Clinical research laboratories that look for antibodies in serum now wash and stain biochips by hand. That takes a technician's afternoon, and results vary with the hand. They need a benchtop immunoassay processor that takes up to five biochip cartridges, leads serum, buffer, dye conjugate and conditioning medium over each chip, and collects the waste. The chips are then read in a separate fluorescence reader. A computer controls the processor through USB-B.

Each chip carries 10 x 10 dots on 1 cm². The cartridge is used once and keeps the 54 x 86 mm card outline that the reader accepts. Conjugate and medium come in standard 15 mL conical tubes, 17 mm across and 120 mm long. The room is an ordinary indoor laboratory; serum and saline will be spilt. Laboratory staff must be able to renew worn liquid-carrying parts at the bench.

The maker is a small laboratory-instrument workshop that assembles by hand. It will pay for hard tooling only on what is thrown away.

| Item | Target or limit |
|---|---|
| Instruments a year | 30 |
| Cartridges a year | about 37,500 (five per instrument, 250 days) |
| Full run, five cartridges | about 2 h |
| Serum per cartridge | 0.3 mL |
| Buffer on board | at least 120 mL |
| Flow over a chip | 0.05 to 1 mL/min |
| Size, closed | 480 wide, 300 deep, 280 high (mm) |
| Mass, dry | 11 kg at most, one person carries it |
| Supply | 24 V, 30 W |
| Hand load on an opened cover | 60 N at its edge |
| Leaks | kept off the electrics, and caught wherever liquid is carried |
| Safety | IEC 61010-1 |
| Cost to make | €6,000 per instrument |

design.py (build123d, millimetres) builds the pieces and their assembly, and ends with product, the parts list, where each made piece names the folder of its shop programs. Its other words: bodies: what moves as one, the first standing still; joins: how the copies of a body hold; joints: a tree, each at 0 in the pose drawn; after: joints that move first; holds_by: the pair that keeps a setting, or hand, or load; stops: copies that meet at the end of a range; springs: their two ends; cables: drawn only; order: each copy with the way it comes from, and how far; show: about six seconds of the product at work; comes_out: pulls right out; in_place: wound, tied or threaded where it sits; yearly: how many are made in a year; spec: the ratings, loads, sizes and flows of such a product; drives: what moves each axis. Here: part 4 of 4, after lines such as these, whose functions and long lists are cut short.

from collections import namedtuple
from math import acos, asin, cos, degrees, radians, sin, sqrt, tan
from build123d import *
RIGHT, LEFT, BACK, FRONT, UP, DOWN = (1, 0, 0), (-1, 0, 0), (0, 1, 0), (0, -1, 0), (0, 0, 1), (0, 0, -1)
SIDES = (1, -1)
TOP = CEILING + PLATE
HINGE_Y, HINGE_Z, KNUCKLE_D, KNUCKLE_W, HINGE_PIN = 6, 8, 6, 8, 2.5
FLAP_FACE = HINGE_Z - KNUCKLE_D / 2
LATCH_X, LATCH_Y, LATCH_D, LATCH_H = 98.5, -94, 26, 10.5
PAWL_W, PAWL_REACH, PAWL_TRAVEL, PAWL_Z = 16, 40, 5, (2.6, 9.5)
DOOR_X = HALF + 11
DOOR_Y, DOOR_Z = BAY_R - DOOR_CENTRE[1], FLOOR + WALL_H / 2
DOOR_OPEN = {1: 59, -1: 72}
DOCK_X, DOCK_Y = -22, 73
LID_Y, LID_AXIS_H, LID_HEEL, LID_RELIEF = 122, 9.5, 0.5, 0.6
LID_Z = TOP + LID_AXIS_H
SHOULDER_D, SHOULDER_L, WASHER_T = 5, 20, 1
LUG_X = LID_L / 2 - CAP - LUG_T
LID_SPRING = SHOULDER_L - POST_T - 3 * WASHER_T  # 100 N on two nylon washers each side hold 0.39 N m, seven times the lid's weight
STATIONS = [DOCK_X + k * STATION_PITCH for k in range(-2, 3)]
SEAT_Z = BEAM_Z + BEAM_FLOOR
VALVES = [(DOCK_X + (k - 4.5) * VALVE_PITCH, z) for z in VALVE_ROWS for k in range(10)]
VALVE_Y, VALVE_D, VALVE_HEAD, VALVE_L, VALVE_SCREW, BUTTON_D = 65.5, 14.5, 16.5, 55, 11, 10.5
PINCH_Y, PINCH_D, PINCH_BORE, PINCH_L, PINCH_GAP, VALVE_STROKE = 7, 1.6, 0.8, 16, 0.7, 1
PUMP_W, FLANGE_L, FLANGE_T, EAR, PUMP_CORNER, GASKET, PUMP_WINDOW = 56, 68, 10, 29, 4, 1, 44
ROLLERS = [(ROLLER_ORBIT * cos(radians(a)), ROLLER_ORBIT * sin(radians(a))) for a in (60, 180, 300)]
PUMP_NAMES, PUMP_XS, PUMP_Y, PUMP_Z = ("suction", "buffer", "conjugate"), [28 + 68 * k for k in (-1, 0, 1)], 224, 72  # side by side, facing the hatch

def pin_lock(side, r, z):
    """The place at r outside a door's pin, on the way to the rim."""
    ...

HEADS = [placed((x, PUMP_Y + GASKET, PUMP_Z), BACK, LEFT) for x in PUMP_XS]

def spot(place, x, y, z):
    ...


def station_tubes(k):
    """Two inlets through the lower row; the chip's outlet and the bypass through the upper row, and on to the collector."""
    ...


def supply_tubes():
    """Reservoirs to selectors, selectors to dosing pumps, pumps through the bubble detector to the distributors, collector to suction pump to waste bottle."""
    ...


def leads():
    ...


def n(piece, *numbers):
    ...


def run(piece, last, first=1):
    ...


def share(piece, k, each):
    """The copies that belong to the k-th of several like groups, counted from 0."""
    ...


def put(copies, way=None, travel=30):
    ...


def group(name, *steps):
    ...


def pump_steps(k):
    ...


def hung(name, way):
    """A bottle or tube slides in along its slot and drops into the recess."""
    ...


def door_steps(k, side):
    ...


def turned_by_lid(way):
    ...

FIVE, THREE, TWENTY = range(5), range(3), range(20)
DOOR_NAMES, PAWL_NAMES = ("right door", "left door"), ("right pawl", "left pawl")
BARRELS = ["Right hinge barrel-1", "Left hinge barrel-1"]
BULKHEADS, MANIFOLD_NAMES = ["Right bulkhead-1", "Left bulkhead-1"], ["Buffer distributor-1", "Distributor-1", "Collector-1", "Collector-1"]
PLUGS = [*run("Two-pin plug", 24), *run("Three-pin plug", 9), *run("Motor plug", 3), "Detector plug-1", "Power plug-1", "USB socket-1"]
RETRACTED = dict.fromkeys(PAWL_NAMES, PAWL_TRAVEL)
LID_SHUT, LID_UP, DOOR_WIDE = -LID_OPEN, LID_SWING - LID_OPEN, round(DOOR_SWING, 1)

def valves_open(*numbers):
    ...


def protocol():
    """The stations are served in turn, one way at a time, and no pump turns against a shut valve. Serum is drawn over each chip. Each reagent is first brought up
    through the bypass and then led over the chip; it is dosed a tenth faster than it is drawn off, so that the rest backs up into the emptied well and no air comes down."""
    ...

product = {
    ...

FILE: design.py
    "joints": [
        {"name": "lid", "type": "hinge", "on": "frame", "moves": "lid", "at": [DOCK_X, LID_Y, LID_Z], "axis": LEFT, "range": [LID_SHUT, LID_UP],
         "holds_by": ["Friction washer-1", "Lid lug-1"]},
        {"name": "flap", "type": "hinge", "on": "frame", "moves": "flap", "at": [0, HINGE_Y, HINGE_Z], "axis": LEFT, "range": [0, 90], "after": RETRACTED,
         "holds_by": ["Latch pawl-1", "Keeper-1"]},
        *[{"name": name, "type": "slide", "on": "flap", "moves": name, "at": [s * LATCH_X, LATCH_Y, FLAP_FACE + PAWL_Z[0]], "axis": BACK, "range": [0, PAWL_TRAVEL],
           "holds_by": "hand"}  # a finger draws it back; the latch's own spring, which isn't drawn, throws it
          for name, s in zip(PAWL_NAMES, SIDES)],
        *[{"name": name, "type": "hinge", "on": "frame", "moves": name, "at": [s * DOOR_X, DOOR_Y, DOOR_Z], "axis": [0, 0, s],
           "range": [-DOOR_OPEN[s], DOOR_WIDE - DOOR_OPEN[s]]}  # the magnetic catch holds it shut; open, it stays where it is left
          for name, s in zip(DOOR_NAMES, SIDES)],
        *[{"name": f"cartridge {k + 1}", "type": "slide", "on": "frame", "moves": f"cartridge {k + 1}", "at": [x, DOCK_Y, SEAT_Z], "axis": UP, "range": [0, TOP - SEAT_Z],
           "comes_out": True, "after": {"lid": LID_UP}, "holds_by": "hand"}  # on its way in; once it is seated, retaining spring and septum hold it
          for k, x in enumerate(STATIONS)],
        *[{"name": f"valve {k + 1}", "type": "slide", "on": "frame", "moves": f"plunger {k + 1}", "at": [x, VALVE_Y, z], "axis": BACK, "range": [0, VALVE_STROKE]}
          for k, (x, z) in enumerate(VALVES)],
        *[{"name": f"{name} pump", "type": "hinge", "on": "frame", "moves": f"{name} rotor", "at": spot(head, 0, 0, FLANGE_T), "axis": BACK}
          for name, head in zip(PUMP_NAMES, HEADS)],
        *[{"name": f"{name} roller {j + 1}", "type": "hinge", "on": f"{name} rotor", "moves": f"{name} roller {j + 1}", "at": spot(head, x, y, FLANGE_T), "axis": BACK}
          for name, head in zip(PUMP_NAMES, HEADS) for j, (x, y) in enumerate(ROLLERS)],
    ],
    "stops": [
        {"joint": "lid", "at": LID_SHUT, "between": ["Lid cap-1", "Deck-1"]}, {"joint": "lid", "at": LID_UP, "between": ["Lid lug-1", "Stop pin-1"]},
        {"joint": "flap", "at": 90, "between": ["Flap-1", "Keeper-1"]},
        *[{"joint": name, "at": -DOOR_OPEN[s], "between": [f"Strike plate-{k + 1}", f"Magnetic catch-{k + 1}"]} for k, (name, s) in enumerate(zip(DOOR_NAMES, SIDES))],
        *[{"joint": name, "at": DOOR_WIDE - DOOR_OPEN[s], "between": [f"Door cap-{2 * k + 1}", BULKHEADS[k]]} for k, (name, s) in enumerate(zip(DOOR_NAMES, SIDES))],
        *[{"joint": f"cartridge {k + 1}", "at": 0, "between": [f"Cartridge body-{k + 1}", "Beam-1"]} for k in FIVE],
    ],
    "springs": [{"copy": f"Lid spring-{k + 1}", "from": ["frame", [DOCK_X + s * (LUG_X - SHOULDER_L + LID_SPRING), LID_Y, LID_Z]],
                 "to": ["lid", [DOCK_X + s * (LUG_X - SHOULDER_L), LID_Y, LID_Z]]} for k, s in enumerate(SIDES)],
    # A pump moves 0.06 mL a turn and peaks at about 0.04 N m. The valves' forces are estimates.
    "drives": [
        *[{"joint": f"{name} pump", "by": [f"Motor-{k + 1}", f"Motor shaft-{k + 1}"], "rated": 0.28, "peak": 0.4, "speed": 360, "brake": False}
          for k, name in enumerate(PUMP_NAMES)],
        *[{"joint": f"valve {k + 1}", "by": [f"Valve-{k + 1}", f"Plunger-{k + 1}"], "rated": 5, "peak": 8, "speed": 50, "brake": False} for k in TWENTY],
    ],
    # Supply: 24 V, 4.2 A from an external 100 W adapter: jack, fuse T1.6A (it opens from 3.4 A), rocker switch, power plug (0.75 mm2 wires), series diode against
    # swapped poles; 5 V, 0.5 A from the board's converter. Two pinch valves, both selectors and two pumps work at most at one time: 1.2 A with board and fan.
    # Pinch valves 1-20 (0.12 A each) and selector valves 1-2 (0.08 A): 24 V behind a resettable 0.5 A fuse for each station and one for the selectors, one MOSFET each,
    # set by three 74HC595, by a red and a white lead to the two-pin plugs 1-22. Once a coil has pulled in it is chopped to half its current, a quarter of its heat.
    # Pump motors 1-3 (0.4 A a phase): one A4988 module each, by a four-core cable to the motor plugs; their index sensors by three-core cables to the three-pin plugs 7-9.
    # Card sensors 1-5, level probe: 5 V and one controller input each, by three-core cables to the three-pin plugs 1-6. Bubble detector: two inputs, by the detector plug.
    # Lid reed switch: two-pin plug 23; open, it disables the valve and motor drivers in hardware. Fan: 24 V, 0.04 A, two-pin plug 24. Computer: USB-B socket.
    "cables": [*[t for k in FIVE for t in station_tubes(k)], *supply_tubes(), *leads()],
    "order": [
        put(["Base-1"]), put(run("Foot", 4), DOWN, 10), put(run("Bench tab", 2), DOWN, 10), put(run("Tab screw", 4), DOWN, 15),
        *[put([barrel, f"Hinge knuckle-{k + 1}"], FRONT, 15) for k, barrel in enumerate(BARRELS)],
        *[step for k, (s, wall, shelf) in enumerate(zip(SIDES, BULKHEADS, ("Reagent shelf-1", "Waste shelf-1"))) for step in (
            group(f"wall {k + 1}", put([wall]), put(n("Magnetic catch", k + 1), (s, 0, 0), 15), put([shelf], (s, 0, 0), 15), put(share("Shelf screw", k, 2), (-s, 0, 0), 15),
                  put([f"Pivot pin-{k + 1}", f"Pivot knuckle-{k + 1}"], (-s, 0, 0), 15)),
            put([f"@wall {k + 1}"], UP))],
        put(run("Base screw", 6), DOWN, 15), put(["Wall grommet-1"], LEFT, 15),
        *[group(f"distributor {k + 1}", put([block]), put(share("Nipple", k, 5), LEFT, 10), put(n("Fitting", k + 1), UP, 15)) for k, block in enumerate(MANIFOLD_NAMES[:2])],
        group("collector", put(["Collector-1"]), put(share("Nipple", 2, 5), RIGHT, 10), put(share("Nipple", 3, 5), LEFT, 10), put(["Fitting-3"], DOWN, 15)),
        group("pump plate", put(["Pump plate-1"]), put(run("Pump nut", 6), FRONT, 10), put(run("Hanger nut", 3), DOWN, 10)),
        group("board", put(["Control board-1"]), put(PLUGS, UP, 15)),
        group("partition", put(["Partition-1"]), put(run("Standoff", 6), DOWN, 15), put(run("Partition nut", 2), LEFT, 10), put(run("Partition nut", 4, 3), RIGHT, 10),
              put(run("Grommet", 7), FRONT, 10), put(["@collector"], DOWN), put(["@pump plate"], DOWN), put(["Collector screw-1", *run("Hanger screw", 3)], UP, 15),
              put(["@board"], UP, 70), put(run("Board screw", 6), UP, 15)),
        put(["@partition"], UP, 200), put(run("Partition screw", 2), RIGHT, 15), put(run("Partition screw", 4, 3), LEFT, 15),
        *[step for k in THREE for step in pump_steps(k)],
        group("valve bank", put(["Valve plate-1"]), put(run("Tube grommet", 10), FRONT, 10), put(run("Pillar", 2), BACK, 15), put(run("Plate screw", 4), FRONT, 15),
              *[put([f"Valve-{k + 1}", f"Plunger-{k + 1}"], BACK, 25) for k in TWENTY], put(run("Valve screw", 40), FRONT, 20),
              put(["Coil shield-1"], BACK, 50), put(run("Shield screw", 2), BACK, 20),
              {"put": run("Pinch tube", 20), "in_place": "threaded"}),  # laid in from the side with the button pressed
        put(["@valve bank"], FRONT, 130), put(["@distributor 1"], UP, 60), put(["@distributor 2"], UP, 60),
        group("selectors", put(["Pillar-3"]), put(["Selector plate-1"], UP, 10), put(["Pillar screw-1"], UP, 15), put(["Selector valve-2"], UP, 15),
              put(["Selector valve-1"], UP, 15),
              put(run("Selector screw", 2), UP), put(["Bubble detector-1"], BACK, 15), put(["Detector screw-1"], BACK, 20)),
        put(["@selectors"], FRONT, 60), put(run("Floor screw", 3) + run("Distributor screw", 2), DOWN, 15), put(["Buffer splitter-1"], UP, 100),
        *[group(f"holder {k + 1}", put(n("Holder", k + 1)), put(n("Retaining spring", k + 1), RIGHT, 10), put(share("Spring screw", k, 4), RIGHT, 10),
                put(n("Card sensor", k + 1), BACK, 10)) for k in FIVE],
        *[group(f"port {k + 1}", put(n("Port block", k + 1)), put(share("Needle", k, 4), UP)) for k in FIVE],
        group("beam", put(["Beam-1"]), put(run("Spacer", 10), DOWN, 10), *[put([f"@port {k + 1}"], DOWN) for k in FIVE],
              put(run("Port screw", 10) + run("Beam screw", 2), DOWN)),
        *[group(f"cartridge {k + 1}", put(n("Cartridge body", k + 1)), put(n("Chip", k + 1), LEFT, 10), put(n("Sealing film", k + 1), LEFT, 10),
                put(n("Septum", k + 1), DOWN, 10), put(n("Septum retainer", k + 1), DOWN, 10), put(n("Vent plug", k + 1), UP, 10)) for k in FIVE],
        group("fascia", put(["Fascia-1"]), put(run("Fascia stud", 4), BACK, 15), put(["Keeper-1"], BACK, 15), put(run("Keeper nut", 3), DOWN, 10),
              put(run("Fascia nut", 4), BACK, 10)),

        *[group(f"lug {k + 1}", put(n("Lid lug", k + 1)),
                *[put(n(piece, k + later), (-s, 0, 0)) for piece, later in (
                    ("Friction washer", 1), ("Lid post", 1), ("Stop pin", 1), ("Friction washer", 3), ("Thrust washer", 1), ("Lid spring", 1), ("Shoulder screw", 1))])
          for k, s in enumerate(SIDES)],
        group("lid", put(["Lid shell-1"]), put(["Lid band-1"], turned_by_lid(DOWN), 55), put(["Lid block-1"], turned_by_lid(DOWN)),
              put(["Lid magnet-1"], turned_by_lid(DOWN), 10), put(["Lid rib-1"], turned_by_lid(DOWN), 55),
              put(["@lug 1"], RIGHT), put(["@lug 2"], LEFT), put(["Lid cap-1"], RIGHT, 10), put(["Lid cap-2"], LEFT, 10)),
        group("top", put(["Deck-1"]), put(["Reed switch-1"], DOWN, 10), put(run("Reed screw", 2), DOWN, 15), put(["@fascia"], DOWN), put(run("Keeper screw", 3), UP, 15),
              *[put([f"@holder {k + 1}"], DOWN) for k in FIVE], put(run("Deck screw", 16, 7), UP, 15),
              *[put([f"@cartridge {k + 1}"], UP, 75) for k in FIVE],
              put(["@lid"], UP), put(run("Post screw", 4), DOWN, 15), put(["@beam"], DOWN), put(run("Holder screw", 10), DOWN)),
        put(["@top"], UP, 120), put(run("Deck screw", 6), UP, 15),
        group("rear", put(["Rear panel-1"]), put(["Fan-1"], FRONT, 15), put(run("Fan screw", 4), BACK, 20), put(run("Fan nut", 4), FRONT, 10),
              put(["Supply jack-1", "Fuse holder-1", "Rocker switch-1"], BACK, 35), put(["Jack nut-1", "Fuse nut-1"], FRONT, 35)),
        put(["@rear"], BACK, 40), put(run("Rear screw", 4), BACK, 15),
        put(["Drip tray-1"], BACK, 220), put(["Hatch-1"], BACK, 10), put(run("Thumb screw", 2), BACK, 15),
        group("flap", put(["Flap-1"]), *[put([f"Latch cup-{k}", f"Latch pawl-{k}"], UP, 15) for k in (1, 2)], put(run("Latch bezel", 2), DOWN, 10),
              put(run("Latch saddle", 2), UP, 20), put(run("Latch screw", 2), UP, 10)),
        put(["@flap"], FRONT, 30), put(run("Flap screw", 4), DOWN, 10),
        group("buffer", put(["Buffer bottle-1"]), put(["Buffer cap-1"], UP, 20)), hung("@buffer", RIGHT),
        group("probe", put(["Waste cap-1"]), put(["Level probe-1"], UP, 40), put(["Probe nut-1"], DOWN, 40)),
        group("waste", put(["Waste bottle-1"]), put(["@probe"], UP, 40)), hung("@waste", LEFT),
        *[step for k in (1, 2) for step in (group(f"vial {k}", put(n("Conical tube", k)), put(n("Tube cap", k), UP, 15)), hung(f"@vial {k}", RIGHT))],
        *[step for k, s in enumerate(SIDES) for step in door_steps(k, s)],
        put(run("Door pin", 2), DOWN, 25), put(run("Door pin", 4, 3), UP, 25),
        *[put(n("Pin lock", k + 1, k + 3), tuple(pin_lock(s, 0, 0).z_dir), 10) for k, s in enumerate(SIDES)],
    ],
    "show": [
        {"move": {"lid": LID_UP}, "seconds": 0.5},
        {"move": {"cartridge 2": 60, "cartridge 4": 60}, "seconds": 0.4},
        {"move": {"cartridge 2": 0, "cartridge 4": 0}, "seconds": 0.4},
        {"move": {"lid": LID_SHUT}, "seconds": 0.5},
        *protocol(),
        {"move": {**valves_open(), **RETRACTED}, "seconds": 0.15},
        {"move": {"flap": 90, **{name: -DOOR_OPEN[s] for name, s in zip(DOOR_NAMES, SIDES)}}, "seconds": 0.8},
        {"move": dict.fromkeys(PAWL_NAMES, 0), "seconds": 0.2},
    ],
    "spec": {"grams": 9000, "volts": 24, "watts": 30, "mates": [["Pump flange-1", "NEMA 17"]],
             "loads": [{"joint": "right door", "newtons": 60}, {"joint": "lid", "newtons": 60}]},  # a hand against the open stops
}
